**Hand-over note: tracked coding robot kit**

The customer makes plastic building elements and has its own lines, a stock of common elements and tooling for them. It wants a construction kit for children from 8 up. They build a remote-controlled robot on two tracks and program it from a phone. The character has a head, a cannon on the right arm, a drill on the left and a tank with hoses on its back. Handset and app exist (2.4 GHz).

**Volume:** 100,000 kits a year.

**Needs**
- It steers by its tracks and runs at 0.3 to 0.7 km/h on the level.
- It climbs a 10° play ramp without tipping over.
- While it drives ahead, both tools turn and the head looks at least 15° to each side.
- A child can set the head at least 10° up or down by hand, and it stays there.
- The eyes light up.
- It plays for 30 minutes per charge on a 3.7 V rechargeable supply, charged from a 5 V USB lead. It must not drive while on the lead.
- A 10 N push on a tool's tip does no damage.

**Limits**
- Built, it stands in a shelf compartment 180 wide, 190 deep and 280 mm high, however head and antennas are posed.
- Mass is at most 550 g.
- Use is indoors and dry, on tables, floors and short carpet.
- EN 71 and EN 62115 apply. The battery may only be reached with a tool.

**Must fit the customer's elements**
- Pitch 8 mm; studs 4.8 across and 1.7 high; bricks 9.6 and plates 3.2 high.
- Pin holes 4.85; cross axles 4.75.
- Children build it by hand and can take it apart again. Nothing needs adjusting.

**Cost:** €16 ex works per kit, new tooling apart.

The designer's answer:

**1. What the tracks must deliver**

At the mass limit, a 10° ramp asks 0.55 × 9.81 × sin 10° = 0.94 N. On a sprocket of 18.6 mm pitch radius that is 17 mN m, or 9 mN m a side. Turning on the spot scrubs the tracks sideways. With 80 mm on the floor, tracks 104 mm apart and a friction of 0.8 on carpet, each track needs 0.8 × 5.4 × 80 / (4 × 104) = 0.83 N, or 15 mN m. I allow another 20 mN m, an estimate, on the side that also works head and tools. The worst side then needs 35 mN m, and I aim for 50.

**2. Two drive motors, and none for the show**

Steering needs one motor per track. A third motor for head and tools would add a gear train, a motor bridge and wiring, and the €16 aim speaks against it. Head and tools therefore take their power from a track. Tying them to both tracks would lock the steering, so they hang on the right one alone.

**3. Tools above the tracks, unit on end**

The tracks are 142 mm wide overall. Tools 30.6 mm across or more, placed outside them, would make over 200 mm and miss the 180 mm compartment. They sit above the tracks instead, 104 mm high and 52 mm from the middle.

The drive unit is 40 long, 32 wide and 80 mm high. Lying flat it would leave the torso nothing to hold on to. On end, it takes pins from the side frames at 72 and 88 mm and from the chassis rails at 24 mm.

**4. From motor to sprocket**

- Each motor is a brushed size 030: 8,300 rpm without load, 0.6 mN m rated and 1.5 at stall.
- Three stages of 10:28 and one of 10:33 give 72:1 inside the unit. A 16:24 pair outside makes it 109:1.
- Speed without load is 8,300 / 109 = 76 rpm. Ten links of 11.5 mm per turn make 0.52 km/h.
- At 95% a stage, five stages pass 77%: 0.6 × 109 × 0.77 = 50 mN m rated. The peak is 120 mN m.
- The outside pair also moves the drive 20 mm back, to an axle that passes behind the unit. There the right axle reaches the robot's middle and can carry the take-off gear.
- The last pinion in the unit is the weakest tooth. At the peak it carries about 8.5 N on 2.0 mm of face: 8.5 / (2.0 × 0.6 × 0.25) = 28 MPa. Acetal yields near 60.
- The cross axle, with ribs of 1.8 mm, sees about 14 MPa in torsion at 120 mN m. If a child holds the head, crank and lever treble that in the neck's axle: 42 MPa, over acetal's 35 or so in shear. It needs a slipping clutch, which isn't in the model yet.

Both sides' reduction gears run on the same three steel pins. All six have the same teeth, so one gear mould serves them.

**5. Tracks that close without a tensioner**

A flat loop over two wheels saves a wheel, but its upper run, which reaches 48 mm above the floor, would cover the charging socket at 46 mm. A small top wheel lifts that run and leaves the loop's middle open for the plug. The path round the three wheels needs about 299.4 mm. Twenty-six links of 11.5 mm make 299.0, and 0.1 mm of play per hinge lets them reach 301.6. The child snaps the last link shut and adjusts nothing.

**6. Turning the tools, swinging the head**

A 12-tooth bevel pair on the right rear axle drives an upright shaft. Its three bearing blocks are pinned to both side frames, so no stud carries gear forces. Two half shafts and more 1:1 bevels turn the tools as fast as the right rear sprocket. A bush on each side of the tool shaft's rear bearing keeps a push on the tip off the bevels.

Gearing the head directly would spin it and wring off the eyes' lead. A 4 mm crank on a 12 mm lever swings it instead: asin(4/12) = 19.5°. With the link's geometry this becomes 17.8° one way and 22.4° the other. The lead climbs 7.5 mm from the neck's axis, so the swing moves it by only 3 mm.

For tilt, the head turns on a slit friction pin between two forks, with stops at 15° each way.

**7. Pins that a hand can pull**

Pins grip by two lands of 4.93 in holes of 4.85 mm, on halves that spring. The barbs have a 35° ramp behind, so they come out again. Two such pins in round holes leave no room for error in their spacing. One of the neck wheel's two pin holes, and the rear hole for each frame in the deck, is therefore a slot with 0.2 mm of travel each way.

**8. Supply**

One 400 mAh lithium cell stands in its own bay, against a foam pad. Four tapping screws close the case, so it opens only with a tool. The motors are limited to 0.23 A each, but for peaks of a second; eyes and controller take about 0.08 A. With 80% of the charge used: 0.32 / 0.54 = 0.59 h. A plugged-in USB lead holds off the MOSFET through which the slide switch feeds the drives. One FR4 board carries the electronics, with keyed plugs for motors, cell and eyes.

**Materials and making**

- At 100,000 kits a year, all plastic elements but the bought hoses are injection moulded. Printing needs no tools but is far too slow and coarse for stud fits.
- ABS for bricks, beams, panels, wheels and case: it holds stud fits and looks good.
- Acetal for gears, pins, track links, neck wheel and all axles but the tools': it slides dry and springs back. Dry indoor use needs no grease or seals.
- Steel for the tools' two 14-pitch axles, since acetal would yield under a 10 N push from the side. They are cut from drawn cross-shaped wire, headed to form the stop, tumbled free of burrs and zinc-plated. They cost more than acetal ones and weigh 19 g more a pair.
- Polycarbonate for lenses and the tank's clear rings, and for the drill's base ring from the same mould.
- Moulding asks for about 0.6° of draft, skins near 1.1 to 1.4 mm, and slides for cross-wise holes. Axles are gated at their ends, off the running faces.
- Bought: motors, cell, pad, steel pins, screws, switch, connectors, LEDs and stock corrugated hose.

**Assembly**

1. At the factory: fit gears and motors to the gear plate and lay it in the right shell. Add slider, board and cell, plug in, and screw on the left shell.
2. The child plugs in the eyes' lead and threads its LEDs up through the pieces that follow.
3. Pin on the right frame, set in the upright and neck shafts, then add the left frame and the deck.
4. Add gears, rails, sprockets and front deck.
5. Add back, shoulders and chest, then arms, tank and hoses.
6. Build neck and head, and snap the tracks shut last.

Service: a track opens at any link. To reach the cell, the head, the deck, all else that ties the two sides together (chest, back, tank, floor plates) and the left side down to frame and rail must come off before the case opens.

**Check against the brief**

| Target | Verdict |
|---|---|
| 0.3 to 0.7 km/h | Met by calculation: 0.52 unloaded, about 0.4 on the right side with 20 of its 120 mN m in use |
| 10° ramp | Torque met: 29 of 50 mN m on the right side. Grip to be tested: it needs a friction of 0.18, and hard acetal on smooth board may be close to that. If it slips, the links need rubber pads. Tipping to be tested: a centre of mass 100 mm high must lie 18 mm ahead of the rear axle |
| Tools turn, head swings 15° | Met: 17.8° on the smaller side |
| Head set 10° by hand | Range met, 15°; holding to be tested |
| Eyes light | Met: one blue LED in each |
| 30 minutes, 3.7 V | 35 minutes calculated; to be tested |
| USB charging, no driving on the lead | Laid down for the board's circuit; to be tested |
| Handset and app, 2.4 GHz | Not shown: the board's radio is still to be chosen and tried with both |
| 10 N on a tool | From the side, met by calculation for the tool's axle: at the drill's tip, 73 mm ahead of the front bearing, the push bends it (section modulus 6.9 mm³) with 10 × 73 / 6.9 = 106 MPa. That is over acetal's 60, but steel yields above 200. The arm's pins and beams, which take the push next, must pass a test with it before release. First the shoulder must change: its two pins, one above the other 109 mm behind the tip, would bend with 10 × 109 / (2 × 8.0) = 68 MPa, too much for acetal. The arm needs a third pin, well ahead of them or behind. Straight on, to be tested: the bushes hold by their grip on the axle |
| 180 × 190 × 280 mm | Met: 156 × 167 × 249, antennas near upright and head tilted |
| 550 g | Estimated 480 g; to be weighed |
| Element fits, building by hand | Sizes met: pitch 8, studs 4.8 × 1.7, bricks 9.6, plates 3.2, pin holes 4.85, axles 4.75; hand forces to be tested |
| EN 71, EN 62115 | Battery access met; the rest to be tested |
| €16 | Not costed; the parts must be priced before release. Shared take-off, common elements, one mould for all reduction gears and one board serve it |

Weak spots, of which I accept only the second:
- The right motor works harder, so the robot may pull to the right. At 0.43 against 0.52 km/h it would circle at a radius of 0.55 m. This stays open: the controller must slow the left motor to match.
- Head and tools stand still when only the left track runs.
- Side frame and flank beam meet at two round holes 48 mm apart, and some pairs may go together stiffly. If the hand test shows it, one hole of each pair must become a slot.

design.py (build123d, millimetres) builds the pieces and their assembly, and ends with product, the parts list, where each made piece names the folder of its shop programs. Its other words: bodies: what moves as one, the first standing still; joins: how the copies of a body hold; joints: a tree, each at 0 in the pose drawn; loops: pins that close a linkage; couples: gears, screws, belts and cables; rolls: how it runs on the floor; cables: drawn only; order: each copy with the way it comes from, and how far; show: about six seconds of the product at work; along: threaded on before the wire is fixed; yearly: how many are made in a year; spec: the ratings, loads, sizes and flows of such a product; drives: what moves each axis; tools: tool points with their payload. Part 1 of 3:

FILE: design.py
"""Z.BOT: a tracked coding robot, built from moulded bricks, beams, pins and gears round one drive unit."""

import math
from contextlib import contextmanager
from functools import cache

from build123d import *


X, Y, Z = Vector(1, 0, 0), Vector(0, 1, 0), Vector(0, 0, 1)  # the robot faces -Y; its left hand is +X
RIGHT, LEFT = SIDES = -1, 1
ON_BASE = (Align.CENTER, Align.CENTER, Align.MIN)
CUT = Mode.SUBTRACT

# Mating faces of the common 8 mm stud and pin-and-beam system
PITCH, PLATE, BRICK, GAP = 8, 3.2, 9.6, 0.2
STUD_D, STUD_H, STUD_BORE = 4.8, 1.7, 2.8
HOLE_D, COUNTERBORE_D, COUNTERBORE_H, HOLE_HEIGHT = 4.85, 6.2, 0.8, 5.8
BEAM_W, BEAM_T, THIN_T = 7.4, 7.8, 3.8
AXLE_D, AXLE_RIB, BAR_D = 4.75, 1.8, 3.18
FRICTION_D, SHANK_D, BARB_D, COLLAR_D, PIN_BORE = 4.93, 4.7, 5.2, 5.9, 3.2
PIN_SLOT, PIN_SLOT_L, PIN_WINDOW, SHORT_BARB_D = 1.0, 6, 6.4, 5.0  # a barb strains its half of the pin by about 2%
LAND_W, LAND_L, BARB_RAMP = 3.4, 3.8, 35  # lands and barbs stand only where the pin can give; the ramp lets a hand pull the pin
LAND_START, TILT_LAND_START = 3.2, 1.8  # the head's tilt pin has longer lands, which hold it fast in the first fork of the yoke
GRIP, AXLE_GRIP = 0.04, 0.06  # interference of studs and bars, and of axles; a brick maker holds these faces to 0.02
CLIP_GRIP = 0.09  # interference of the antennas' springy clips
SLOT_TRAVEL = 0.4  # in neck gear and deck, one hole of each pair is so much longer than wide, in line with the other
GATE_ROOM = 0.4  # an axle is this much short at the end that carries its gate
SOCKET = PITCH - COUNTERBORE_H - GAP / 2  # depth at which a pin's barb comes out behind its hole
WALL, ROOF, DRAFT = 1.3, 1.1, 0.6
LEAN = math.tan(math.radians(DRAFT))

# Main axes, in pitches from the rear axle: (y, z)
AXLE_HEIGHT = 24
REAR, FRONT, TOP = (0, 0), (-10, 0), (-3, 5)
TRACK_X = ARM_X = 6.5
ARM_Z, DECK_Z, NECK_Y, NECK_Z = 10, 15, -3, 17
BACK_PLATE_Z, SHAFT_BEARINGS = 4, (2, 6)

# Tracks
LINKS, LINK_W = 26, 38
LINK_PITCH = 11.5  # at this pitch the loop closes round the three wheels without a tensioner
LINK_BAR_D, LINK_INSIDE, LINK_PLATE, LINK_RIBS, LINK_PLAY = 2.4, 3.6, 1.1, 6, 0.1
SPROCKET_TEETH, SPROCKET_D, TOP_TEETH, TOP_D, FLANGE_T = 10, 42, 6, 26, 4
SPROCKET_RIM_D, WHEEL_HUB_D = 32, 8.6
NOTCH_D, NOTCH_RELIEF = 2.7, 5  # a notch's flanks lean so many degrees off square to the link that pulls on them
PITCH_RADIUS = {teeth: LINK_PITCH / 2 / math.sin(math.pi / teeth) for teeth in (SPROCKET_TEETH, TOP_TEETH)}
LINK_HEIGHT = AXLE_HEIGHT - PITCH_RADIUS[SPROCKET_TEETH]  # from the hinges to the floor
AXLE_TURN = 90  # the rear sprockets stand with a notch straight up, and one straight down

# Gears
AXLE_TEETH, OUTPUT_AXLE_TEETH, BEVEL_TEETH, NECK_TEETH = 24, 16, 12, 28  # module 1
BEVEL_HEEL, NECK_TEETH_H, NECK_LUG_Z = 6.9, 5.6, 1.5 * PITCH - GAP / 2
MODULE, PINION_TEETH, WHEEL_TEETH, OUTPUT_TEETH = 0.6, 10, 28, 33  # in the drive unit
PINION_FORM, WHEEL_FORM = (1.15, 0.3), (0.65, -0.3)  # addendum and profile shift, in modules
STAGE = MODULE * (PINION_TEETH + WHEEL_TEETH) / 2
LAST_STAGE = MODULE * (PINION_TEETH + OUTPUT_TEETH) / 2
WHEEL_T, PINION_T, STAGE_STEP, FIRST_WHEEL_X, GEAR_PIN_D = 1.6, 2.4, 2.2, 12.2, 2

# Head linkage: a 4 mm crank swings a 12 mm lever by 20 degrees each way
CRANK, LEVER, ROD, CRANK_ANGLE, SWING = 4, 12, 3 * PITCH, 15, [-17.8, 22.4]

# Head
HEAD_Z, TILT_Z, TILT_Y, TILT = 185.2, 176, -PITCH, 15
TILT_W, TILT_FOOT, TILT_TOE = 1.5 * PITCH, 1.2, 4.1  # the hinge's fork, lug and fork, and the foot and the toe that end its range
EYE_D, LENS_D, EYE_X = 24, 15.8, 2 * PITCH
ANTENNA_L, ANTENNA_LEAN, ANTENNA_RANGE, HANDLE_HEIGHT = 38, 20, [-71, 5.5], 2

# Tools, tank and armour
DRUM_D, DRUM_L, DRUM_Y, CANNON_TURN = 30.6, 24, -53, 75
DRILL_L, DRILL_TIP_D, DRILL_SOCKET, TANK_DIP, TANK_REACH = 54, 9, 37.4, 8.5, 27.4
ARM_BEND = math.degrees(math.atan2(4, 3))
BELLY_DROP, BELLY_SLOPE, BELLY_LINK, BELLY_LINK_SLOPE = 9.5, 13.5, 12, 30
CHEST_W, FAIRING_SWEEP, FAIRING_PIVOT = 24, 20, (22.8, 9.2)  # the pivot: down the chest plate, and out of it
RIB_DIP, RIB_TOE, RIB_SKEW = 8, 7, 8
GROOVE_W, GROOVE_DEPTH = 1, 0.3
HOSE_D, HOSE_BORE, HOSE_PITCH, HOSE_STRAIGHT = 7, 4.6, 1.9, 11  # stock corrugated conduit, NW 4.5; its bore grips a cross axle's ribs


def toward(point, length, angle):
    """The point that lies at that length and angle from another."""
    return point[0] + length * math.cos(math.radians(angle)), point[1] + length * math.sin(math.radians(angle))


def bearing(a, b):
    return math.degrees(math.atan2(b[1] - a[1], b[0] - a[0]))


def grid(x, y, z):
    """A place given in pitches from the middle of the rear axle."""
    return Vector(x * PITCH, y * PITCH, AXLE_HEIGHT + z * PITCH)


def yz(y, z):
    return y * PITCH, AXLE_HEIGHT + z * PITCH


# Drive unit, as (y, z)
UNIT_FRONT, UNIT_BACK, UNIT_BOTTOM, UNIT_TOP, UNIT_HALF, UNIT_WALL = -48, -8, 12, 92, 15.9, 1.2
OUTPUT = toward(yz(*REAR), (AXLE_TEETH + OUTPUT_AXLE_TEETH) / 2, 180)
THIRD_PIN = toward(OUTPUT, LAST_STAGE, 180)
SECOND_PIN = toward(THIRD_PIN, STAGE, 81)
FIRST_PIN = toward(SECOND_PIN, STAGE, 84)
GEAR_PINS = FIRST_PIN, SECOND_PIN, THIRD_PIN
MOTOR_ANGLE = {RIGHT: 0, LEFT: 90}
MOTOR_AT = {s: toward(FIRST_PIN, STAGE, MOTOR_ANGLE[s]) for s in SIDES}
MOTOR_D, MOTOR_FLATS, MOTOR_L, MOTOR_SHAFT_D, MOTOR_FACE_X = 15.5, 12, 18.6, 1.5, 9.4
MOTOR_BUSH, MOTOR_STOP = 0.7, (6, -60)  # the bush stands out at both ends; a post of the shell stops the face at that radius and angle
UNIT_SOCKETS = (-5, 0), (-3, 6), (-3, 8)
SHELL_SCREWS, PLATE_SCREWS, GEAR_PLATE_T = ((-33, 88),), ((-44, 16), (-12, 35.6), (-12, 58.8)), 2
SPIGOT_D, SPIGOT_L, SCREW_SEAT, UNIT_SEAM = 4.4, 7.9, 9.4, -38  # the right shell's screw bosses pilot the gear plate and the left shell
BOARD_W, BOARD_H, BOARD_T, BOARD_Y, BOARD_Z = 28.8, 56, 1.0, -45.3, 62.5
BOARD_FACE = BOARD_Y + BOARD_T
USB_AT, USB_WINDOW = (-42.9, 46), (3.8, 8.6)  # its plug goes straight in through the middle of the right track's loop
LAMP_AT, LAMP_WINDOW = (-43.9, 54.6), (1.8, 2.4)  # it is red while the cell charges
SWITCH_AT, SWITCH_WINDOW, SWITCH_THROW = (-43.1, 71), (5.4, 11), 1.5
SWITCH_BODY, SWITCH_LEVER, SWITCH_X = (2.6, 6.7, 1.4), (1.55, 1.3, 0.8), 12.25  # slide switch PCM12, and its front from the middle
SWITCH_NOTCH, SLIDER_FLANGE = (1.4, 17), 13.6  # the board's edge is set back behind the slider's flange
MOTOR_SOCKET, CELL_SOCKET, EYE_SOCKET = (-10.4, 7.5), (-9.4, 20.2), (0, BOARD_H / 2 - 0.7)  # on the board, from its middle
POLE_PITCH, PLUG_T, PLUG_DEPTH, PLUG_HEAD, PLUG_GRIP = 2, 3.4, 4.85, 2, 11  # JST PH
TOP_ENTRY, SIDE_ENTRY = (5, 6.6), (5.5, 6)  # a PH socket's thickness and its length along the plug
EYE_PLUG_Y, EYE_WINDOW = BOARD_FACE + SIDE_ENTRY[0] / 2, (5.1, 6.4)
CELL_W, CELL_T, CELL_L, CELL_SEAM, CELL_TABS, CELL_PAD = 25, 8, 27, 3.5, 5, 1.2
BAY_FRONT, BAY_FLOOR, BAY_WALL, BAY_PLAY = -18.7, 62.8, 1.4, 0.5  # the cell's own room, away from the motors
CELL_Y, CELL_Z = BAY_FRONT + 0.15 + CELL_T / 2, BAY_FLOOR + BAY_PLAY + CELL_L / 2
LEAD_HOLE = (-3.5, 6.6)  # in deck and neck gear, from the neck's axis, on the side away from the linkage
LEAD_HOLE_D = 5  # it passes one LED's flange beside the other LED's wires

# Where the head linkage stands when the head looks ahead, as (x, y)
NECK = (0, NECK_Y * PITCH)
CRANK_PIN = toward((0, 0), CRANK, CRANK_ANGLE)
SPAN = math.dist(NECK, CRANK_PIN)
LEVER_ANGLE = bearing(NECK, CRANK_PIN) - math.degrees(math.acos((SPAN**2 + LEVER**2 - ROD**2) / (2 * SPAN * LEVER)))
LEVER_PIN = toward(NECK, LEVER, LEVER_ANGLE)

# The chest hangs from the deck and carries the belly, as (y, z)
CHEST_HINGE = yz(-4, DECK_Z)
BELLY_HINGE = toward(yz(-4, 10), 3 * PITCH, 180 + BELLY_DROP)
TONGUE = toward(BELLY_HINGE, BELLY_LINK, 90 + BELLY_LINK_SLOPE)


# ---------------------------------------------------------------- features that the elements share


@cache
def cross(less=0.0):
    """Section of a cross axle of the brick system."""
    with BuildSketch() as section:
        Rectangle(2 * AXLE_D, AXLE_RIB - less)
        Rectangle(AXLE_RIB - less, 2 * AXLE_D)
        Circle((AXLE_D - less) / 2, mode=Mode.INTERSECT)
    return section.sketch


@cache
def cross_core(depth, less=AXLE_GRIP):
    """A drafted cross hole along Z that grips the axle at z = 0 and opens toward z = depth."""
    with BuildPart() as core:
        loft([cross(less), Pos(0, 0, depth) * cross(less - 2 * LEAN * depth)], ruled=True)
    return core.part


@cache
def cross_hole(thick=BEAM_T):
    """A through hole for an axle, along Z, tightest in the middle."""
    with BuildPart() as hole:
        add(cross_core(thick / 2 + 0.1))
        mirror(about=Plane.XY)
    return hole.part


@cache
def pin_hole(thick=BEAM_T, clear=0.0):
    """A pin hole of the brick system along Z, with its two counterbores carried on by clear."""
    r, seat, end = HOLE_D / 2, thick / 2 - COUNTERBORE_H, thick / 2 + 0.1 + clear
    wide = COUNTERBORE_D / 2 + LEAN * (end - seat)
    half = [(r + LEAN * seat, seat), (COUNTERBORE_D / 2, seat), (wide, end), (0, end)]
    return turned([(r, 0), *half, *[(a, -b) for a, b in half[::-1]]])


@cache
def pin_slot():
    """A pin hole along Z that is drawn out along X between its round counterbores."""
    seat = BEAM_T / 2 - COUNTERBORE_H
    with BuildSketch() as waist:
        SlotCenterToCenter(SLOT_TRAVEL, HOLE_D)
    with BuildPart() as slot:
        add([slab(waist.sketch, 0, seat, -1), post(COUNTERBORE_D / 2, seat, PITCH / 2, -1)])
        mirror(about=Plane.XY)
    return slot.part


@cache
def side_socket():
    """A pin hole whose mouth lies at the origin and that runs toward -X."""
    with BuildPart() as socket:
        with Locations(Plane.YZ.offset(-PITCH)):
            Cylinder(HOLE_D / 2, PITCH, align=ON_BASE)
        with Locations(Plane.YZ):
            Cylinder(COUNTERBORE_D / 2, 2 * COUNTERBORE_H + GAP)
    return socket.part


def turned(outline, about=Axis.Z):
    """The solid of revolution of an outline of (radius, place along the axis)."""
    points = [(r, 0, a) if about == Axis.Z else (a, r, 0) for r, a in outline]
    with BuildPart() as solid:
        revolve(Face(Wire.make_polygon(points)), about)
    return solid.part


def post(radius, low, high, draft=1):
    """A round boss or core between two heights that has that radius at low; draft -1 widens it upward."""
    with BuildPart() as solid:
        with Locations((0, 0, low)):
            Cone(radius, radius - draft * LEAN * (high - low), high - low, align=ON_BASE)
    return solid.part


def slab(sketch, low, high, draft=1):
    """A sketch drawn from one height to another; it narrows on the way, or widens with draft -1."""
    with BuildPart() as solid:
        for face in sketch.faces():
            face = face if face.normal_at().Z * (high - low) > 0 else -face
            extrude(Pos(0, 0, low) * face, amount=abs(high - low), taper=draft * DRAFT)
    return solid.part


def both_ways(sketch, half):
    """A sketch drawn up and down from the parting at z = 0, with draft."""
    with BuildPart() as solid:
        add(slab(sketch, 0, half))
        mirror(about=Plane.XY)
    return solid.part


def rectangle(x0, x1, y0, y1, radius=0):
    with BuildSketch() as sketch:
        with Locations(((x0 + x1) / 2, (y0 + y1) / 2)):
            RectangleRounded(abs(x1 - x0), abs(y1 - y0), radius) if radius else Rectangle(abs(x1 - x0), abs(y1 - y0))
    return sketch.sketch


def outline(points, radius=0):
    with BuildSketch() as sketch:
        Polygon(*points, align=None)
        if radius:
            fillet(sketch.vertices(), radius)
    return sketch.sketch


def hanger(length, top):
    """A boss round a hole along X, from x = 0 to length, that hangs on a skin above it."""
    r = BEAM_W / 2
    with BuildPart() as boss:
        with BuildSketch(Plane.YZ):
            with BuildLine():
                ThreePointArc((-r, 0), (0, -r), (r, 0))
                Polyline((r, 0), (r + 2 * LEAN * top, top), (-r - 2 * LEAN * top, top), (-r, 0))
            make_face()
        extrude(amount=length)
        with BuildSketch(Plane.XZ):
            Polygon((LEAN * (top + r), -r - 1), (length - LEAN * (top + r), -r - 1), (length, top), (0, top), align=None)
        extrude(amount=2 * r, both=True, mode=Mode.INTERSECT)
    return boss.part


# ---------------------------------------------------------------- beams


def beam(*runs, thick=BEAM_T, blank=()):
    """A beam along straight runs, each (first hole, holes, angle), with a hole at every pitch but the blank ones."""

    def hole(first, k, angle):
        return tuple(round(v, 3) for v in toward(first, k * PITCH, angle))

    holes = {hole(first, k, angle) for first, count, angle in runs for k in range(count)}
    with BuildSketch() as plan:
        for first, count, angle in runs:
            with Locations(toward(first, (count - 1) * PITCH / 2, angle)):
                SlotCenterToCenter((count - 1) * PITCH, BEAM_W, rotation=angle) if count > 1 else Circle(BEAM_W / 2)
    with BuildPart() as part:
        add(both_ways(plan.sketch, thick / 2))
        with Locations(*sorted(holes - set(blank))):
            add(pin_hole(thick), mode=CUT)
        for first, count, angle in runs:
            for k in range(count - 1):
                if not {hole(first, n, angle) for n in (k, k + 1)} & set(blank):
                    with Locations(Pos(toward(first, (k + 0.5) * PITCH, angle)) * Rot(0, 0, angle)):
                        add(beam_recess(thick), mode=CUT)
    return part.part


@cache
def beam_recess(thick):
    """The sunk web between two holes of a beam, on both faces."""
    with BuildPart() as recess:
        add([slab(rectangle(-2.5, 2.5, -2.3, 2.3), way * (thick / 2 + 0.1), way * (thick / 2 - 0.4), 8) for way in (1, -1)])
    return recess.part


@cache
def straight(holes, thick=BEAM_T):
    return beam(((0, 0), holes, 0), thick=thick)


def make_beam_1():
    return straight(1)


def make_beam_2():
    return straight(2)


def make_beam_3():
    return straight(3)


def make_beam_4():
    return straight(4)


def make_beam_5():
    return straight(5)


def make_beam_6():
    return straight(6)


def make_beam_7():
    return straight(7)


def make_beam_8():
    return straight(8)


def make_beam_11():
    return straight(11)


def make_thin_beam_1():
    return straight(1, THIN_T)


def make_thin_beam_4():
    return straight(4, THIN_T)


@cache
def make_l_beam_2x4():
    end = 3 * PITCH, 0
    with BuildPart() as part:
        add(beam(((0, 0), 4, 0), ((0, 0), 2, 90), blank=[end]))
        with Locations(end):
            add(cross_hole(), mode=CUT)
    return part.part


@cache
def make_l_beam_3x5():
    return beam(((0, 0), 5, 0), ((0, 0), 3, 90))


@cache
def make_t_beam():
    return beam(((-PITCH, 0), 3, 0), ((0, 0), 3, 90))


@cache
def make_bent_beam():
    return beam(((0, 0), 4, 180), ((0, 0), 4, ARM_BEND))


@cache
def make_bearing_beam():
    """The underside of a forearm; the tool's axle runs in its taller end"""
    end = 4 * PITCH, 2 * PITCH
    with BuildPart() as part:
        add(beam(((0, 0), 5, 0), ((0, 0), 2, 90), ((end[0], 0), 3, 90), blank=[end]))
        with Locations(end):
            Cylinder(HOLE_D / 2, PITCH, rotation=(0, 90, 0), mode=CUT)
    return part.part


@cache
def make_frame_5x7():
    """Two holes of one short side stand upright, for the deck"""
    long, wide, r = 6 * PITCH, 4 * PITCH, BEAM_T / 2
    upright = (long, PITCH), (long, 2 * PITCH)
    with BuildPart() as part:
        add(both_ways(rectangle(-r, long + r, -r, wide + r, r), r))
        for window in (rectangle(4, long - 4, 4, wide - 4, 1), rectangle(long - PITCH, long - SOCKET + PITCH / 2, 5, 19)):
            add([slab(window, 0, way * PITCH / 2, -1) for way in (1, -1)], mode=CUT)
        rim = [(i * PITCH, j * PITCH) for i in range(7) for j in range(5) if i in (0, 6) or j in (0, 4)]
        with Locations(*[p for p in rim if p not in upright]):
            add(pin_hole(), mode=CUT)
        with Locations(*[((i + 0.5) * PITCH, y) for i in range(6) for y in (0, wide)]):
            add(beam_recess(BEAM_T), mode=CUT)
        with Locations(*[(x + PITCH / 2, y) for x, y in upright]):
            add(side_socket(), mode=CUT)
    return part.part


@cache
def make_belly_link():
    with BuildSketch() as plan:
        with Locations((BELLY_LINK / 2, 0)):
            SlotCenterToCenter(BELLY_LINK, BEAM_W)
    with BuildPart() as part:
        add(both_ways(plan.sketch, THIN_T / 2))
        with Locations((0, 0), (BELLY_LINK, 0)):
            add(pin_hole(THIN_T), mode=CUT)
    return part.part


@cache
def make_curved_beam():
    """A quarter oval on each side of the back, with two cross holes."""
    r = BEAM_W / 2
    with BuildSketch() as plan:
        with BuildLine():
            Polyline((2 * PITCH + r, -r), (-r, -r), (-r, PITCH + r), (3, PITCH + r))
            TangentArc((3, PITCH + r), (2 * PITCH + r, 3), tangent=(1, 0))
            Line((2 * PITCH + r, 3), (2 * PITCH + r, -r))
        make_face()
        fillet([v for v in plan.vertices() if v.X < 0 or v.Y < 0], 3)
    with BuildPart() as part:
        add(both_ways(plan.sketch, BEAM_T / 2))
        with Locations((0, 0), (PITCH, 0)):
            add(cross_hole(), mode=CUT)
        with Locations((0, PITCH), (2 * PITCH, 0)):
            add(pin_hole(), mode=CUT)
        pocket = outline([(4.2, 3.8), (15.6, 4.2), (11, 8), (4.2, 10.3)], 0.7)
        add([slab(pocket, way * PITCH / 2, way * 0.8) for way in (1, -1)], mode=CUT)
    return part.part


@cache
def make_lever():
    """Its cross hole is turned so that the head looks ahead in mid-swing"""
    with BuildSketch() as plan:
        with Locations((LEVER / 2, 0)):
            SlotCenterToCenter(LEVER, BEAM_W)
    with BuildPart() as part:
        add(both_ways(plan.sketch, BEAM_T / 2))
        add(cross_hole(), rotation=(0, 0, -LEVER_ANGLE), mode=CUT)
        with Locations((LEVER, 0)):
            add(pin_hole(), mode=CUT)
        for way in (1, -1):
            add(slab(rectangle(4, 7.8, -2.2, 2.2, 1), way, way * PITCH / 2, -1), mode=CUT)
    return part.part


# ---------------------------------------------------------------- pins, axles and connectors, all along X


@cache
def pin_end(length, friction=True, land_start=LAND_START):
    """A slim pin end from x = 0 to length, not yet bored, slotted in every pitch.

    Two lands on its springy halves grip each hole, and two barbs with a ramp on both sides snap out behind the last."""
    shank, land, barb = SHANK_D / 2, FRICTION_D / 2, (BARB_D if length >= PITCH else SHORT_BARB_D) / 2
    crest, tip = length - 0.65, length - GAP / 2
    foot = crest - (barb - shank) / math.tan(math.radians(BARB_RAMP))
    windows = [(k + 0.5) * PITCH for k in range(int(length // PITCH) - 1)]
    lands = [(x - LAND_L / 2, x + LAND_L / 2) for x in windows] + [(len(windows) * PITCH + min(land_start, length / 2 - 0.4), foot - 0.6)]
    profile = [p for a, b in lands for p in ((shank, a - 0.5), (land, a), (land, b), (shank, b + 0.5))] if friction else []
    nose = [(shank - 0.1, tip), (0, tip)]
    with BuildPart() as end:
        add(turned([(0, 0), (shank, 0), *profile, (shank, foot), (barb, crest), (barb, crest + 0.1), *nose], Axis.X))
        Box(2 * length, PITCH, LAND_W, mode=Mode.INTERSECT)
        add(turned([(0, 0), (shank, 0), (shank, tip - 0.1), *nose], Axis.X))
        with Locations((length, 0)):
            Box(2 * min(PIN_SLOT_L, length - COUNTERBORE_H), PIN_SLOT, PITCH, mode=CUT)
        for x in windows:
            with Locations((x, 0)):
                Box(PIN_WINDOW, PIN_SLOT, PITCH, mode=CUT)
    return end.part


def pin_bore(start, end, d=PIN_BORE):
    """The core of a pin, which leaves toward end."""
    return turned([(0, start), (d / 2 - LEAN * abs(end - start), start), (d / 2, end), (0, end)], Axis.X)


def collar():
    half = COUNTERBORE_H - GAP / 2
    return turned([(0, -half), (COLLAR_D / 2, -half), (COLLAR_D / 2, half), (0, half)], Axis.X)


def head_collar():
    """It fills one counterbore, from x = 0 on."""
    return turned([(0, GAP / 2), (COLLAR_D / 2, GAP / 2), (COLLAR_D / 2, COUNTERBORE_H), (0, COUNTERBORE_H)], Axis.X)


@cache
def pin(short, long, friction=True):
    """The collar lies at the origin, the long end toward +X."""
    with BuildPart() as part:
        add([collar(), pin_end(long, friction)])
        add(pin_end(short, friction), rotation=(0, 0, 180))
        add([pin_bore((long - short) / 2, end) for end in (long, -short)], mode=CUT)
    return part.part


def make_pin():
    return pin(PITCH, PITCH)


def make_long_pin():
    return pin(PITCH, 2 * PITCH)


def make_short_pin():
    return pin(PITCH / 2, PITCH)


def make_smooth_pin():
    return pin(PITCH, PITCH, friction=False)


def shaft(start, end):
    """A length of cross axle with a lead-in at both ends."""
    r, lead = AXLE_D / 2 + 0.1, 0.6
    with BuildPart() as solid:
        extrude(Plane.YZ.offset(start) * cross(), amount=end - start, dir=X)
        add(turned([(0, start), (r - lead, start), (r, start + lead), (r, end - lead), (r - lead, end), (0, end)], Axis.X), mode=Mode.INTERSECT)
    return solid.part


@cache
def axle_pin(pitches):
    """The pin points toward +X, the axle toward -X."""
    with BuildPart() as part:
        add([pin_end(PITCH), shaft(GAP - pitches * PITCH, 0.7)])
        add(head_collar())
        add(pin_bore(1.2, PITCH), mode=CUT)
    return part.part


def make_axle_pin():
    return axle_pin(1)


def make_long_axle_pin():
    return axle_pin(2)


@cache
def make_stud_pin():
    with BuildPart() as part:
        add(pin_end(PITCH))
        add(turned([(0, -STUD_H), (STUD_D / 2, -STUD_H), (STUD_D / 2, 0), (COLLAR_D / 2, 0), (COLLAR_D / 2, 0.8), (0, 0.8)], Axis.X))
        add(pin_bore(-0.6, PITCH), mode=CUT)
    return part.part


@cache
def hinge_pin(length, land_start=LAND_START):
    """It goes right through its hinge toward +X, until its head seats and its barb snaps out"""
    with BuildPart() as part:
        add([head_collar(), pin_end(length, land_start=land_start)])
        split(bisect_by=Plane.YZ.offset(GAP / 2))
        add([pin_bore(length / 2, end) for end in (0, length)], mode=CUT)
    return part.part


def make_hinge_pin_2():
    return hinge_pin(2 * PITCH)


def make_hinge_pin_4():
    return hinge_pin(4 * PITCH)


def make_hinge_pin_1_5():
    return hinge_pin(TILT_W, TILT_LAND_START)


@cache
def axle(pitches, stop=False):
    """It runs from the origin toward +X; the stop lies in the counterbore of the first hole."""
    with BuildPart() as part:
        add(shaft(GAP / 2, pitches * PITCH - GATE_ROOM))
        if stop:
            add(head_collar())
    return part.part


def make_axle_3():
    return axle(3)


def make_axle_5():
    return axle(5)


def make_axle_5_5():
    return axle(5.5)


def make_axle_6():
    return axle(6)


def make_axle_7():
    return axle(7)


def make_axle_8():
    return axle(8)


def make_axle_11():
    return axle(11)


def make_axle_12_5():
    return axle(12.5)


def make_stop_axle_3():
    return axle(3, stop=True)


def make_stop_axle_5():
    return axle(5, stop=True)


def make_stop_axle_14():
    return axle(14, stop=True)


@cache
def bush(length):
    r, waist, half = BEAM_W / 2, 3.3, length / 2
    with BuildPart() as part:
        add(turned([(0, -half), (r, -half), (r, 1.1 - half), (waist, 1.5 - half), (waist, half - 1.5), (r, half - 1.1), (r, half), (0, half)], Axis.X))
        add(cross_hole(length), rotation=(0, 90, 0), mode=CUT)
    return part.part


def make_bush():
    return bush(BEAM_T)


def make_half_bush():
    return bush(THIN_T)


@cache
def make_axle_joiner():
    """Eight-sided sleeve with a cross hole; three of them are the cannon's barrels."""
    length = 2 * PITCH - GAP
    with BuildPart() as part:
        with BuildSketch(Plane.YZ):
            Circle(BEAM_T / 2)
            Rectangle(BEAM_W - GAP, BEAM_W - GAP, rotation=45, mode=Mode.INTERSECT)
        extrude(amount=length / 2, both=True)
        add(cross_hole(length), rotation=(0, 90, 0), mode=CUT)
    return part.part


def eye():
    with BuildSketch() as plan:
        Circle(BEAM_W / 2)
    return both_ways(plan.sketch, BEAM_T / 2)


def sleeve(start, end):
    return turned([(0, start), (BEAM_W / 2 - 0.1, start), (BEAM_W / 2 - 0.1, end), (0, end)], Axis.X)


@cache
def make_eye_pin():
    """A pin hole along Z with a pin toward +X."""
    with BuildPart() as part:
        add(eye())
        add(turned([(0, 2), (COLLAR_D / 2, 2), (COLLAR_D / 2, PITCH / 2 + 0.7), (0, PITCH / 2 + 0.7)], Axis.X))
        with Locations((PITCH / 2, 0)):
            add(pin_end(PITCH))
            add(pin_bore(0.4, PITCH), mode=CUT)
        add(pin_hole(), mode=CUT)
    return part.part


@cache
def make_eye_connector():
    """A pin hole along Z with an axle socket toward +X."""
    with BuildPart() as part:
        add([eye(), sleeve(1, 1.5 * PITCH - GAP / 2)])
        add(pin_hole(), mode=CUT)
        with Locations(Plane.YZ.offset(PITCH / 2)):
            add(cross_core(PITCH), mode=CUT)
    return part.part


@cache
def make_bearing_connector():
    """It spans the torso between two pins, and carries an upright shaft"""
    half = 2 * PITCH - GAP / 2
    with BuildPart() as part:
        add(both_ways(rectangle(-half, half, -BEAM_T / 2, BEAM_T / 2), BEAM_T / 2))
        add(pin_hole(), mode=CUT)
        window = rectangle(4.2, 2 * PITCH - SOCKET, -2.8, 2.8)
        with PolarLocations(0, 2):
            add([slab(window, 0, way * PITCH / 2, -1) for way in (1, -1)], mode=CUT)
            with Locations((2 * PITCH, 0)):
                add(side_socket(), mode=CUT)
    return part.part


@cache
def make_crank():
    """A cross socket toward -X and a smooth pin toward +X, which is set off along Y"""
    with BuildPart() as part:
        with BuildSketch(Plane.YZ):
            with Locations((CRANK / 2, 0)):
                SlotCenterToCenter(CRANK, BEAM_W - 0.6)
        extrude(amount=BEAM_T / 2, both=True)
        with Locations((PITCH / 2 - GAP, CRANK)):
            add(turned([(0, 0), (SHANK_D / 2, 0), (SHANK_D / 2, PITCH - 0.4), (SHANK_D / 2 - 0.3, PITCH), (0, PITCH)], Axis.X))
            add(pin_bore(-2.4, PITCH, 2.4), mode=CUT)
        with Locations(Plane.ZY.offset(-GAP)):
            add(cross_core(PITCH / 2 + GAP), mode=CUT)
        with Locations(Plane.YZ.offset(-PITCH / 2)), Locations((CRANK + 0.9, 0)):
            add(post(1.3, 0, PITCH / 2), mode=CUT)
    return part.part


# ---------------------------------------------------------------- gears and wheels, all about Z


@cache
def gear_outline(teeth, module, addendum=0.85, shift=0.0, backlash=0.4):
    """Involute teeth of 20 degrees; one of them points along X."""
    pitch = module * teeth / 2
    base, root, tip = pitch * math.cos(math.radians(20)), pitch - (1.25 - shift) * module, pitch + addendum * module
    thick = ((math.pi - backlash) / 2 + 2 * shift * math.tan(math.radians(20))) * module

    def involute(r):
        angle = math.acos(min(base / r, 1))
        return math.degrees(math.tan(angle) - angle)

    def flank(r, k, way):
        half = math.degrees(thick / 2 / pitch) + involute(pitch) - involute(r)
        return toward((0, 0), r, 360 * k / teeth + way * half)

    foot = max(base, root + 0.05)
    with BuildSketch() as sketch:
        with BuildLine():
            for k in range(teeth):
                for way in (-1, 1):
                    ThreePointArc(flank(foot, k, way), flank((foot + tip) / 2, k, way), flank(tip, k, way))
                Line(flank(tip, k, -1), flank(tip, k, 1))
                Polyline(flank(foot, k, 1), flank(root, k, 1), flank(root, k + 1, -1), flank(foot, k + 1, -1))
        make_face()
    return sketch.sketch


def spur_gear(teeth, holes):
    with BuildPart() as part:
        extrude(gear_outline(teeth, 1), amount=2.8, both=True)
        with Locations((0, 0, 2.8), (0, 0, -2.8)):
            Cylinder(teeth / 2 - 2.5, 3.6, mode=CUT)
        add(eye())
        add(cross_hole(), mode=CUT)
        if holes:
            with PolarLocations(6.6, holes, 45):
                Cylinder(1.8, PITCH, mode=CUT)
    return part.part


@cache
def make_gear_24():
    return spur_gear(AXLE_TEETH, 4)


@cache
def make_gear_16():
    return spur_gear(OUTPUT_AXLE_TEETH, 0)


@cache
def make_bevel_gear():
    """A mitre gear of module 1; the apex of its cones is the origin."""
    back, heel, toe, rim = PITCH - GAP / 2, BEVEL_HEEL, 4.5, 6.7
    base = math.asin(math.sin(math.pi / 4) * math.cos(math.radians(20)))

    def involute(cone):
        roll = math.acos(min(math.cos(cone) / math.cos(base), 1))
        return math.degrees(roll / math.sin(base) - math.atan(math.tan(roll) / math.sin(base)))

    def section(depth):
        cones = [math.radians(a) for a in (37, 41.7, 45, 47.5, 49.8)]
        side = [(depth * math.tan(c), 83 / BEVEL_TEETH + involute(math.pi / 4) - involute(c)) for c in cones]
        tooth = [*[(r, -a) for r, a in side], *side[::-1]]
        return Face(Wire.make_polygon([(*toward((0, 0), r, a + 360 * k / BEVEL_TEETH), -depth) for k in range(BEVEL_TEETH) for r, a in tooth]))

    with BuildPart() as part:
        loft([section(heel), section(toe)], ruled=True)
        with Locations((0, 0, -back)):
            Cylinder(rim, PITCH, align=ON_BASE, mode=Mode.INTERSECT)
            Cylinder(rim, back - heel, align=ON_BASE)
            Cylinder(3.3, THIN_T, align=ON_BASE)
        with Locations((0, 0, -heel)):
            add(cross_hole(6), mode=CUT)
    return part.part


def track_wheel(teeth, diameter, rim_d, rim_w):
    """A flange on a rim. The links' bars seat in its notches, one link's pitch apart; their plates clear its teeth."""
    rim, web, seat, flank = rim_d / 2, WALL / 2 + 0.1, NOTCH_D / 2, 180 / teeth + NOTCH_RELIEF
    half = [(diameter / 2, FLANGE_T / 2), (rim + 0.1, FLANGE_T / 2), (rim, rim_w / 2), (rim - WALL, rim_w / 2), (rim - WALL - 0.1, web),
            (WHEEL_HUB_D / 2 + 0.1, web), (WHEEL_HUB_D / 2, BEAM_T / 2), (0, BEAM_T / 2)]
    feet = [toward((0, 0), seat, s * (90 + flank)) for s in SIDES]
    with BuildSketch() as notch:
        Circle(seat)
        Polygon(*[toward(foot, PITCH / 2, s * flank) for foot, s in zip(feet, SIDES)], *feet[::-1], align=None)
    with BuildPart() as part:
        add(turned([*half, *[(r, -z) for r, z in half[::-1]]]))
        with BuildSketch(), PolarLocations(PITCH_RADIUS[teeth], teeth):
            add(notch.sketch)
        extrude(amount=FLANGE_T, both=True, mode=CUT)
        add(cross_hole(), mode=CUT)
    return part.part


@cache
def make_sprocket():
    with BuildPart() as part:
        add(track_wheel(SPROCKET_TEETH, SPROCKET_D, SPROCKET_RIM_D, 16))
        with BuildSketch() as hub:
            RegularPolygon(PITCH, 6)
            offset(amount=BEAM_W / 2 + 0.1)
            Circle(BEAM_W / 2, mode=CUT)
        add(both_ways(hub.sketch, BEAM_T / 2))
        with PolarLocations(0, 6, 30):
            add(both_ways(rectangle(PITCH, SPROCKET_RIM_D / 2 - WALL / 2, -0.5, 0.5), 3.2))
        with PolarLocations(PITCH, 6):
            add(pin_hole(), mode=CUT)
    return part.part


@cache
def make_top_wheel():
    return track_wheel(TOP_TEETH, TOP_D, 16, 12)


@cache
def make_track_link():
    """Its bar lies along X at the origin, its two clips and its tongue a pitch further along Y; +Z faces the wheels."""
    inside, outside, bar, middle = -LINK_INSIDE, -LINK_INSIDE - LINK_PLATE, LINK_BAR_D / 2, LINK_PITCH / 2
    cheek, clip, clip_r, tongue, window = 3.2, 5.3, 2.3, 4, 6.6

    def ribs(*places):
        with BuildSketch(Plane.YZ) as section, Locations(*[(y, 0) for y in places]):
            Polygon((-0.8, outside), (-0.4, -LINK_HEIGHT), (0.4, -LINK_HEIGHT), (0.8, outside), align=None)
        return section.sketch

    with BuildPart() as part:
        extrude(ribs(middle - LINK_RIBS / 2, middle + LINK_RIBS / 2), amount=LINK_W / 2, both=True)
        Box(2 * window, 2 * LINK_PITCH, 2 * PITCH, mode=CUT)
        extrude(ribs(middle, LINK_PITCH), amount=tongue, both=True)
        with BuildSketch(Plane.XY.offset(outside)):
            add(rectangle(-LINK_W / 2, LINK_W / 2, 0.15, LINK_PITCH - 0.15))
            add(rectangle(-tongue, tongue, middle, LINK_PITCH + 2.2))
            Rectangle(2 * window, 5.6, mode=CUT)
        extrude(amount=LINK_PLATE)
        with Locations((-PITCH, middle), (PITCH, middle)):
            add([post(3.3, inside, 0.4), post(3.6, -LINK_HEIGHT, outside, -1)])
            add(post(HOLE_D / 2, outside, 1, -1), mode=CUT)
            with Locations((0, 0, outside - 1)):
                Cylinder(COUNTERBORE_D / 2 - 0.1, 2, mode=CUT)
        for s in SIDES:
            with BuildSketch(Plane.YZ.offset(s * cheek)):
                Circle(1.6)
                Polygon((0, -1.6), (2.8, -1.6), (2.8, inside), (8.8, inside), (7.8, 0.4), (0, 1.6), align=None)
            extrude(amount=0.8, both=True)
            with BuildSketch(Plane.YZ.offset(s * clip)), Locations((LINK_PITCH, 0)):
                Circle(clip_r)
                Polygon((-clip_r, 0), (-clip_r, inside), (-0.15, inside), (1.4, -1.8), align=None)
                Circle(bar + LINK_PLAY, mode=CUT)
                Polygon((0.9, 0), (0.9, 1.3), (1.5, 2.6), (-1.5, 2.6), (-0.9, 1.3), (-0.9, 0), align=None, mode=CUT)
            extrude(amount=1, both=True)
        Cylinder(bar, 2 * clip + 2, rotation=(0, 90, 0))
    return part.part


@cache
def make_neck_gear():
    """The toothed collar on the deck; its two lugs carry the neck, which the round hole locates and the slot keeps level."""
    teeth_h, axis = NECK_TEETH_H, NECK_LUG_Z
    with BuildPart() as part:
        extrude(gear_outline(NECK_TEETH, 1), amount=teeth_h)
        add(post(11.3, 0, teeth_h - WALL), mode=CUT)
        add([post(BEAM_W / 2, 0, teeth_h, -1), post(BEAM_W / 2, teeth_h, BEAM_T)])
        with Locations(*[Pos(s * PITCH, BEAM_T / 2, axis) * Rot(0, 0, -90) * Rot(180, 0, 0) for s in SIDES]):
            add(hanger(BEAM_T, axis - teeth_h + 0.5))
        for s, hole in ((RIGHT, pin_hole()), (LEFT, pin_slot())):
            with Locations(Pos(s * PITCH, 0, axis) * Rot(90, 0, 0)):
                add(hole, mode=CUT)
        with Locations((-PITCH, 0), (PITCH, 0)):
            add(post(2.1, 0, axis - 3.9), mode=CUT)
        with Locations((0, 0, teeth_h / 2)):
            add(cross_hole(10), mode=CUT)
        with Locations(LEAD_HOLE):
            add(post(LEAD_HOLE_D / 2, teeth_h - WALL, teeth_h, -1), mode=CUT)
    return part.part


@cache
def make_drum():
    """A stepped cylinder, open at z = 0: two make the cannon and two close the tank."""
    r, top = DRUM_D / 2, DRUM_L - GAP
    hub = top - BEAM_T
    outside = [(r, 0), (r - 0.15, 12.4), (r - 0.7, 13), (r - 1.3, 13), (r - 1.4, 16.5), (r - 2, 17.1), (12.1, 17.1), (12, top)]
    with BuildPart() as part:
        add(turned([*outside, (0, top), (0, hub), (r - 3.4, hub), (r - 2.8, hub - 0.6), (r - 2.7, 11.6), (r - 1.55, 11.2), (r - 1.4, 0)]))
        with Locations((0, 0, hub + BEAM_T / 2)):
            add(cross_hole(), mode=CUT)
            with PolarLocations(PITCH, 6):
                add(pin_hole(), mode=CUT)
        with PolarLocations(PITCH, 6, 30):
            add(slab(outline([(-0.2, 0), (2.9, -2.2), (2.9, 2.2)], 0.4), top + 0.1, top - 3), mode=CUT)
    return part.part


@cache
def make_tank_ring():
    """A round 4 x 4 brick with a cross hole, and a pin hole in its side toward +X."""
    r, low, high = DRUM_D / 2, -BEAM_T / 2, BRICK - PITCH / 2 - GAP / 2
    with BuildPart() as part:
        add(turned([(r, 0), (r - 0.1, high), (r - 1.4, high), (r - 1.5, 0.7), (0, 0.7), (0, -0.7), (r - 1.5, -0.7), (r - 1.4, low), (r - 0.1, low)]))
        add(eye())
        with PolarLocations(0, 3, 90, 270):
            add(both_ways(rectangle(3, r - 1, -0.5, 0.5), 3.2))
        with BuildSketch() as boss:
            Circle(r - 0.5)
            add(rectangle(r + 0.1 - SOCKET, r, -3.9, 3.9), mode=Mode.INTERSECT)
        add(both_ways(boss.sketch, BEAM_T / 2 - 0.1))
        add(cross_hole(), mode=CUT)
        with Locations((r + 0.1, 0)):
            add(side_socket(), mode=CUT)
        with Locations((r - SOCKET - 0.65, 0)):
            Box(1.5, 5.6, 1.4, mode=CUT)
    return part.part


@cache
def make_drill_cone():
    """A fluted collar, four spurs, and five tiers of teeth that wind round a hollow cone."""
    collar, r, tip = 11, DRUM_D / 2, DRILL_TIP_D / 2

    def radius(z):
        return tip + (11.6 - tip) * (DRILL_L - z) / (DRILL_L - collar)

    def tooth(low, high, out, width, turn):
        """A ridge that stands out to that radius at its foot, and ends in a slanted point."""
        def cut(z, shrink):
            inner = radius(high) - 1
            return Face(Wire.make_polygon([(inner, -width / 2 + shrink, z), (out - 0.3 * width - shrink, -width / 2 + shrink, z),
                                           (out - shrink, width / 2 - 0.9 - shrink, z), (out - shrink, width / 2 - shrink, z), (inner, width / 2 - shrink, z)]))
        with BuildPart() as ridge:
            loft([cut(low, 0), cut(high, 0.03 * (high - low))], ruled=True)
            split(bisect_by=Plane((out, width / 2, high - 1), z_dir=(0.4, -0.6, 1)), keep=Keep.BOTTOM)
        return Rot(0, 0, turn) * ridge.part

    with BuildPart() as part:
        add(turned([(0, 0), (r, 0), (r - 0.3, collar - 1), (radius(collar), collar), (tip, DRILL_L), (0, DRILL_L)]))
        with PolarLocations(r + 0.5, 24, 7.5):
            add(post(1.2, 1.5, collar, -1), mode=CUT)
        with PolarLocations(0, 4, 45):
            add(tooth(0, 20, 17, 4.4, 0))
        for tier, z in enumerate((20, 28, 36, 44, 51)):
            with PolarLocations(0, 6, 22 * tier):
                add(tooth(z - 13, z, radius(z) + 2.3 - 0.15 * tier, 6.6 - 0.75 * tier, 0))
        room = [(0, 0), (r - 2.2, 0), (r - 2.4, collar - 2.6), (radius(collar) - 1.3, collar - 1), (radius(44) - 1.3, 44), (3.55, 44), (3.35, 28), (0, 28)]
        add(turned(room), mode=CUT)
        with Locations(Pos(0, 0, DRILL_SOCKET) * Rot(180, 0, 0), Pos(0, 0, DRILL_L - BEAM_T)):
            add(cross_core(10), mode=CUT)
        with Locations((0, 0, DRILL_SOCKET + WALL)):
            add(cross_core(PITCH, 0.5), mode=CUT)
    return part.part


# ---------------------------------------------------------------- bricks: X long, Y wide, standing on z = 0


def footprint(long, wide, inset=GAP / 2):
    return rectangle(inset - long * PITCH / 2, long * PITCH / 2 - inset, inset - wide * PITCH / 2, wide * PITCH / 2 - inset)


def underside(long, wide, depth):
    """The room under a brick: its walls and its tubes or pins grip the studs below."""
    with BuildPart() as room:
        add(slab(footprint(long, wide, (PITCH - STUD_D + GRIP) / 2), 0, depth))
        if min(long, wide) > 1:
            with GridLocations(PITCH, PITCH, long - 1, wide - 1):
                add(post(PITCH / math.sqrt(2) - (STUD_D - GRIP) / 2, 0, depth, -1), mode=CUT)
                add(post(2.3, 0, depth))
        elif max(long, wide) > 1:
            with GridLocations(PITCH, PITCH, max(long - 1, 1), max(wide - 1, 1)):
                add(post((PITCH - STUD_D + GRIP) / 2, 0, depth, -1), mode=CUT)
    return room.part


@cache
def stud(hollow=False):
    r = STUD_D / 2
    bore = STUD_BORE / 2 if hollow else 0
    return turned([(bore, 0), (r, 0), (r, STUD_H - 0.2), (r - 0.2, STUD_H), (bore, STUD_H)])


@cache
def brick(long, wide, height=BRICK, studs=True):
    with BuildPart() as part:
        add(slab(footprint(long, wide), 0, height, draft=height > PLATE))
        add(underside(long, wide, height - ROOF), mode=CUT)
        if studs:
            with Locations((0, 0, height)), GridLocations(PITCH, PITCH, long, wide):
                add(stud())
    return part.part

@cache
def make_round_brick_1x1():
    """Two of them tie the head's floor to its roof, and let the eyes' wires pass"""
    r, bore = (PITCH - GAP) / 2, (STUD_D - GRIP) / 2
    with BuildPart() as part:
        add(post(r, 0, BRICK))
        add(post(bore, 0, BRICK - ROOF), mode=CUT)
        with Locations((0, 0, BRICK)):
            add(stud())
    return part.part


def make_brick_1x3():
    return brick(3, 1)


def make_brick_2x2():
    return brick(2, 2)


def make_plate_1x1():
    return brick(1, 1, PLATE)


def make_plate_1x2():
    return brick(2, 1, PLATE)


def make_plate_1x3():
    return brick(3, 1, PLATE)


def make_plate_1x4():
    return brick(4, 1, PLATE)


@cache
def make_brow_plate():
    """Only its two middle studs stand."""
    with BuildPart() as part:
        add(make_tile_1x4())
        with Locations((0, 0, PLATE)), GridLocations(PITCH, PITCH, 2, 1):
            add(stud())
    return part.part


def make_plate_1x6():
    return brick(6, 1, PLATE)


def make_plate_1x10():
    return brick(10, 1, PLATE)


def make_plate_2x4():
    return brick(4, 2, PLATE)


def make_plate_2x10():
    return brick(10, 2, PLATE)


def make_plate_4x6():
    return brick(6, 4, PLATE)


def make_tile_1x2():
    return brick(2, 1, PLATE, studs=False)


def make_tile_1x4():
    return brick(4, 1, PLATE, studs=False)


def make_tile_2x2():
    return brick(2, 2, PLATE, studs=False)


@cache
def holed_brick(long, holes):
    """A brick with pin holes along Y, under its studs or between them."""
    with BuildPart() as part:
        add(slab(footprint(long, 1), 0, BRICK))
        add(underside(long, 1, 2.2), mode=CUT)
        if holes < long:
            end = long * PITCH / 2
            with PolarLocations(0, 2):
                add(slab(rectangle(end - 4.4, end - 1.8, -2.2, 2.2), 2, BRICK - ROOF), mode=CUT)
        with Locations((0, 0, BRICK)), GridLocations(PITCH, PITCH, long, 1):
            add(stud(hollow=holes < long))
        with Locations(Pos(0, 0, HOLE_HEIGHT) * Rot(90, 0, 0)), GridLocations(PITCH, PITCH, holes, 1):
            add(pin_hole(), mode=CUT)
    return part.part


def make_holed_brick_1x2():
    return holed_brick(2, 1)


def make_holed_brick_1x8():
    return holed_brick(8, 7)


def make_rail_brick_1x6():
    return holed_brick(6, 6)


def make_rail_brick_1x11():
    return holed_brick(11, 11)


@cache
def make_grille_brick():
    """Two hollow studs on its -Y side carry the grilles."""
    with BuildPart() as part:
        add(brick(2, 1))
        with Locations(Pos(0, GAP - PITCH / 2, PITCH / 2) * Rot(90, 0, 0)), GridLocations(PITCH, PITCH, 2, 1):
            add(stud(hollow=True))
    return part.part


@cache
def make_cheek_brick():
    """Two studs on each Y side carry the cheeks."""
    with BuildPart() as part:
        add(brick(2, 2))
        with PolarLocations(0, 2), Locations(Pos(0, GAP - PITCH, PITCH / 2) * Rot(90, 0, 0)), GridLocations(PITCH, PITCH, 2, 1):
            add(stud(hollow=True))
    return part.part


@cache
def make_rail_plate():
    with BuildPart() as part:
        add(brick(2, 1, PLATE))
        add(slab(rectangle(GAP / 2 - PITCH, PITCH - GAP / 2, -7, -3), 0, 1.2, 0))
        add(slab(rectangle(GAP / 2 - PITCH, PITCH - GAP / 2, -7.2, -6), 0, PLATE, 0))
    return part.part


@cache
def make_grille():
    with BuildPart() as part:
        add(slab(footprint(2, 1), 0, PLATE, 0))
        with Locations((0, 0, 2)), GridLocations(0, 3.1, 1, 2):
            Box(2 * PITCH, 1.66, PLATE, align=ON_BASE, mode=CUT)
        with GridLocations(PITCH, 0, 2, 1):
            Box(STUD_D - GRIP, STUD_D - GRIP, 1.8, align=ON_BASE, mode=CUT)
            with GridLocations(0, 3.1, 1, 2):
                Box(STUD_D - GRIP, 1.66, PLATE, align=ON_BASE, mode=CUT)
    return part.part


@cache
def make_hinge_plate():
    """The head's floor: a 2 x 4 plate with a foot under its rear row, and a lug on which the head tilts until its toe comes down"""
    axis, row, r = TILT_Z - HEAD_Z + PLATE, (0, PITCH / 2), BEAM_W / 2
    sole = toward((0, 0), TILT_TOE - 0.04, -90 - TILT)
    with BuildPart() as part:
        add(brick(4, 2, PLATE))
        with Locations(row):
            add([slab(footprint(2, 1, 0.3), 0, way) for way in (-TILT_FOOT, PLATE - ROOF)])
            for s in SIDES:
                add(slab(rectangle(s * 2.2, s * 6.4, -1.2, 1.2), -TILT_FOOT, PLATE - ROOF), mode=CUT)
        with BuildSketch(Plane.YZ):
            with Locations((PITCH / 2, axis)):
                Circle(r)
                Polygon(toward(sole, 2.7, 180 - TILT), sole, (1.5, -3.3), (r, 0), (r + 0.1, -axis), (-r - 0.15, -axis), align=None)
        extrude(amount=THIN_T / 2, both=True)
        with Locations((*row, axis)):
            Cylinder(HOLE_D / 2, PITCH, rotation=(0, 90, 0), mode=CUT)
    return part.part


@cache
def make_handle_plate():
    """A bar along Y, one pitch from its stud."""
    with BuildPart() as part:
        add(brick(1, 1, PLATE))
        with BuildSketch(Plane.XZ):
            with Locations((PITCH, HANDLE_HEIGHT)):
                Circle(HANDLE_HEIGHT)
            Polygon((3, 0), (PITCH, 0), (PITCH, PLATE), (3, PLATE), align=None)
        extrude(amount=BEAM_T / 2, both=True)
        with Locations((PITCH, 0)):
            Box(BEAM_T + 0.4, 3.6, 3 * PLATE, mode=CUT)
        with Locations((PITCH, 0, HANDLE_HEIGHT)):
            Cylinder(BAR_D / 2, 5, rotation=(90, 0, 0))
    return part.part


@cache
def make_clip_plate():
    """A clip toward -X that grips a bar."""
    with BuildPart() as part:
        add(brick(1, 1, PLATE))
        with BuildSketch(Plane.XZ):
            with Locations((-PITCH, HANDLE_HEIGHT)):
                Circle(2.7)
                Polygon((1, -1.2), (5, -1.2), (5, 1.2), (1, 1.2), align=None)
                Circle((BAR_D - CLIP_GRIP) / 2, mode=CUT)
                Polygon((0, 1.45), (-1.2, 1.45), (-3, 2.1), (-3, -2.1), (-1.2, -1.45), (0, -1.45), align=None, mode=CUT)
        extrude(amount=1.6, both=True)
    return part.part


@cache
def make_antenna():
    bore, r = (STUD_D - GRIP) / 2, BAR_D / 2
    return turned([(bore, 0), (3.35, 0), (3.3, 2.8), (2.4, 3.1), (2.3, 4.6), (r + 0.15, 5), (r - 0.2, ANTENNA_L - 0.3), (r - 0.5, ANTENNA_L), (0, ANTENNA_L), (0, 1.9), (bore, 1.9)])


def curved_side(long, height, lip, flat, bulge=None):
    """Side view of a curved slope that falls toward +X; bulge, if the arc doesn't leave the flat smoothly."""
    back, nose = -long * PITCH / 2, long * PITCH / 2
    with BuildSketch() as side:
        with BuildLine():
            if bulge:
                SagittaArc((back + flat, height), (nose, lip), bulge)
            else:
                TangentArc((back + flat, height), (nose, lip), tangent=(1, 0))
            Polyline((nose, lip), (nose, -3), (back - 3, -3), (back - 3, height), (back + flat, height))
        make_face()
    return side.sketch


def across(side):
    """A side view drawn through the whole width of a brick."""
    with BuildPart() as solid:
        extrude(Plane.XZ * side, amount=4 * PITCH, both=True)
    return solid.part


@cache
def curved_slope(long, wide, height, lip=2.4, flat=2, notch=False, bulge=None):
    """With notch, the row at its high end stands on a plate."""
    side = curved_side(long, height, lip, flat, bulge)
    with BuildSketch() as inner:
        offset(side, -1.05, kind=Kind.INTERSECTION)
    with BuildPart() as room:
        add(underside(long, wide, height))
        add(across(inner.sketch), mode=Mode.INTERSECT)
    with BuildPart() as part:
        add(slab(footprint(long, wide), 0, height + 1))
        add(across(side), mode=Mode.INTERSECT)
        add(room.part, mode=CUT)
        if notch:
            add(slab(rectangle(-long * PITCH, PITCH + GAP - long * PITCH / 2, -long * PITCH, long * PITCH), 0, PLATE), mode=CUT)
    return part.part


def make_deck_slope():
    return curved_slope(3, 2, 8, notch=True)


def make_cheek_slope():
    return curved_slope(2, 3, 2 * PLATE, notch=True)


def make_crest_slope():
    return curved_slope(3, 2, 4 * PLATE, flat=1)


def make_nape_slope():
    return curved_slope(3, 2, 21, flat=1, bulge=1.5)


def make_temple_slope():
    return curved_slope(2, 2, BRICK, flat=3, bulge=1)


def make_curved_top_2x2():
    return curved_slope(2, 2, BRICK, flat=PITCH)


def make_curved_top_2x1():
    return curved_slope(2, 1, BRICK, flat=PITCH)


def make_curved_top_1x2():
    return curved_slope(1, 2, BRICK, flat=0.5, lip=3)


@cache
def inverted_slope(long, wide, depth=5.4, lip=1.3):
    """It hangs below z = 0 by its studs and thins toward +X."""
    with BuildPart() as part:
        add(slab(footprint(long, wide), 0, -depth - 1))
        add(across(curved_side(long, depth, lip, 1)), rotation=(180, 0, 0), mode=Mode.INTERSECT)
        with GridLocations(PITCH, PITCH, long, wide):
            add(stud(hollow=True))
        with Locations((PITCH / 2 - long * PITCH / 2, 0)), GridLocations(PITCH, PITCH, 1, wide):
            add(post(STUD_BORE / 2 - 0.1, 1.6 - depth, 0, -1), mode=CUT)
        if wide > 1:
            with Locations((PITCH - long * PITCH / 2, 0)):
                add(post(2, -2.8, 0, -1), mode=CUT)
    return part.part


def make_inverted_slope_2x1():
    return inverted_slope(2, 1)


def make_inverted_slope_2x2():
    return inverted_slope(2, 2)


def make_inverted_slope_3x2():
    return inverted_slope(3, 2)


@cache
def make_overhang_brick():
    """It stands on two rows of studs, and its third leans out toward +X at 45 degrees."""
    with BuildPart() as part:
        add(slab(footprint(3, 2), BRICK, 0))
        with Locations((PITCH / 2, 0)):
            add(across(outline([(0, 0), (PITCH + 1, 0), (PITCH + 1, BRICK - 0.6)])), mode=CUT)
            add(slab(rectangle(0.8, 3.4, -1.2, 1.2), BRICK, BRICK - 3.6), mode=CUT)
        with Locations((-PITCH / 2, 0)):
            add(underside(2, 2, BRICK - ROOF), mode=CUT)
        with Locations((0, 0, BRICK)), GridLocations(PITCH, PITCH, 3, 2):
            add(stud(hollow=True))
        with Locations((PITCH, 0)), GridLocations(PITCH, PITCH, 1, 2):
            add(post(STUD_BORE / 2 - 0.1, BRICK - 2.4, BRICK, -1), mode=CUT)
    return part.part


@cache
def make_round_brick():
    r = PITCH - GAP / 2
    with BuildPart() as part:
        add(post(r, 0, BRICK))
        with Locations((0, 0, BRICK)), GridLocations(PITCH, PITCH, 2, 2):
            add(stud())
        add(post(r, 0, BRICK + STUD_H), mode=Mode.INTERSECT)
        add(post(r - WALL, 0, BRICK - ROOF), rotation=(0, 0, 45), mode=CUT)
        with GridLocations(PITCH, PITCH, 2, 2):
            Cylinder((STUD_D - GRIP) / 2, STUD_H + 0.1, align=ON_BASE, mode=CUT)
        with PolarLocations(r, 4, 45):
            Box(3.4, 4.4, STUD_H + 0.1, align=ON_BASE, mode=CUT)
        add(post(PITCH / math.sqrt(2) - (STUD_D - GRIP) / 2, 0, BRICK - 0.5, -1))
        with Locations((0, 0, BRICK / 2)):
            add(cross_hole(BRICK), mode=CUT)
    return part.part


@cache
def make_round_tile():
    r, bore = PITCH - GAP / 2, (STUD_D - GRIP) / 2
    with BuildPart() as part:
        add(turned([(bore, 0), (3.3, 0), (3.3, 2), (r - WALL, 2), (r - WALL, 0), (r, 0), (r, PLATE - 0.3), (r - 0.3, PLATE), (0, PLATE), (0, 2), (bore, 2)]))
        with PolarLocations(r, 4, 45):
            Box(3.4, 4.4, STUD_H + 0.1, align=ON_BASE, mode=CUT)
    return part.part


@cache
def make_eye_dish():
    """Its hollow stem sits in a pin hole and holds a 3 mm LED; the lens goes on its stud."""
    r, led = EYE_D / 2, (3 - GRIP) / 2
    with BuildPart() as part:
        with BuildSketch(Plane.XZ):
            with BuildLine():
                Polyline((4, 0), (FRICTION_D / 2, 0), (FRICTION_D / 2, -2.9), (led, -2.9), (led, 3.1), (STUD_D / 2, 3.1), (STUD_D / 2, WALL), (4, WALL))
                RadiusArc((4, WALL), (r - 1.5, 4.4), -12)
                Polyline((r - 1.5, 4.4), (r - 1.2, 6), (r, 6), (r, 3.8))
                RadiusArc((r, 3.8), (4, 0), 13)
            make_face()
        revolve(axis=Axis.Z)
    return part.part


@cache
def make_lens():
    """A clear dome on a tube that goes over one stud or between four."""
    r, bore, tube = LENS_D / 2, (STUD_D - GRIP) / 2, 3.6
    with BuildPart() as part:
        with BuildSketch(Plane.XZ):
            with BuildLine():
                Polyline((0, 4.9), (bore - 0.1, 4.8), (bore, 1.8), (bore, 0), (tube, 0), (tube + 0.1, 4.6))
                RadiusArc((tube + 0.1, 4.6), (r - 1.2, 3.4), 12)
                Polyline((r - 1.2, 3.4), (r - 1.1, 2.2), (r, 2.2), (r, 3.9))
                TangentArc((0, 6.2), (r, 3.9), tangent=(1, 0))
                Line((0, 6.2), (0, 4.9))
            make_face()
        revolve(axis=Axis.Z)
        with GridLocations(PITCH, PITCH, 2, 2):
            Cylinder(bore, STUD_H + 0.1, align=ON_BASE, mode=CUT)
    return part.part


# ---------------------------------------------------------------- neck: X across, Y up, Z forward


YOKE_TOP = TILT_Z - grid(0, 0, NECK_Z).Z
TRIM_L = PITCH
TRIM_Y = YOKE_TOP - TILT_TOE - TRIM_L / 2
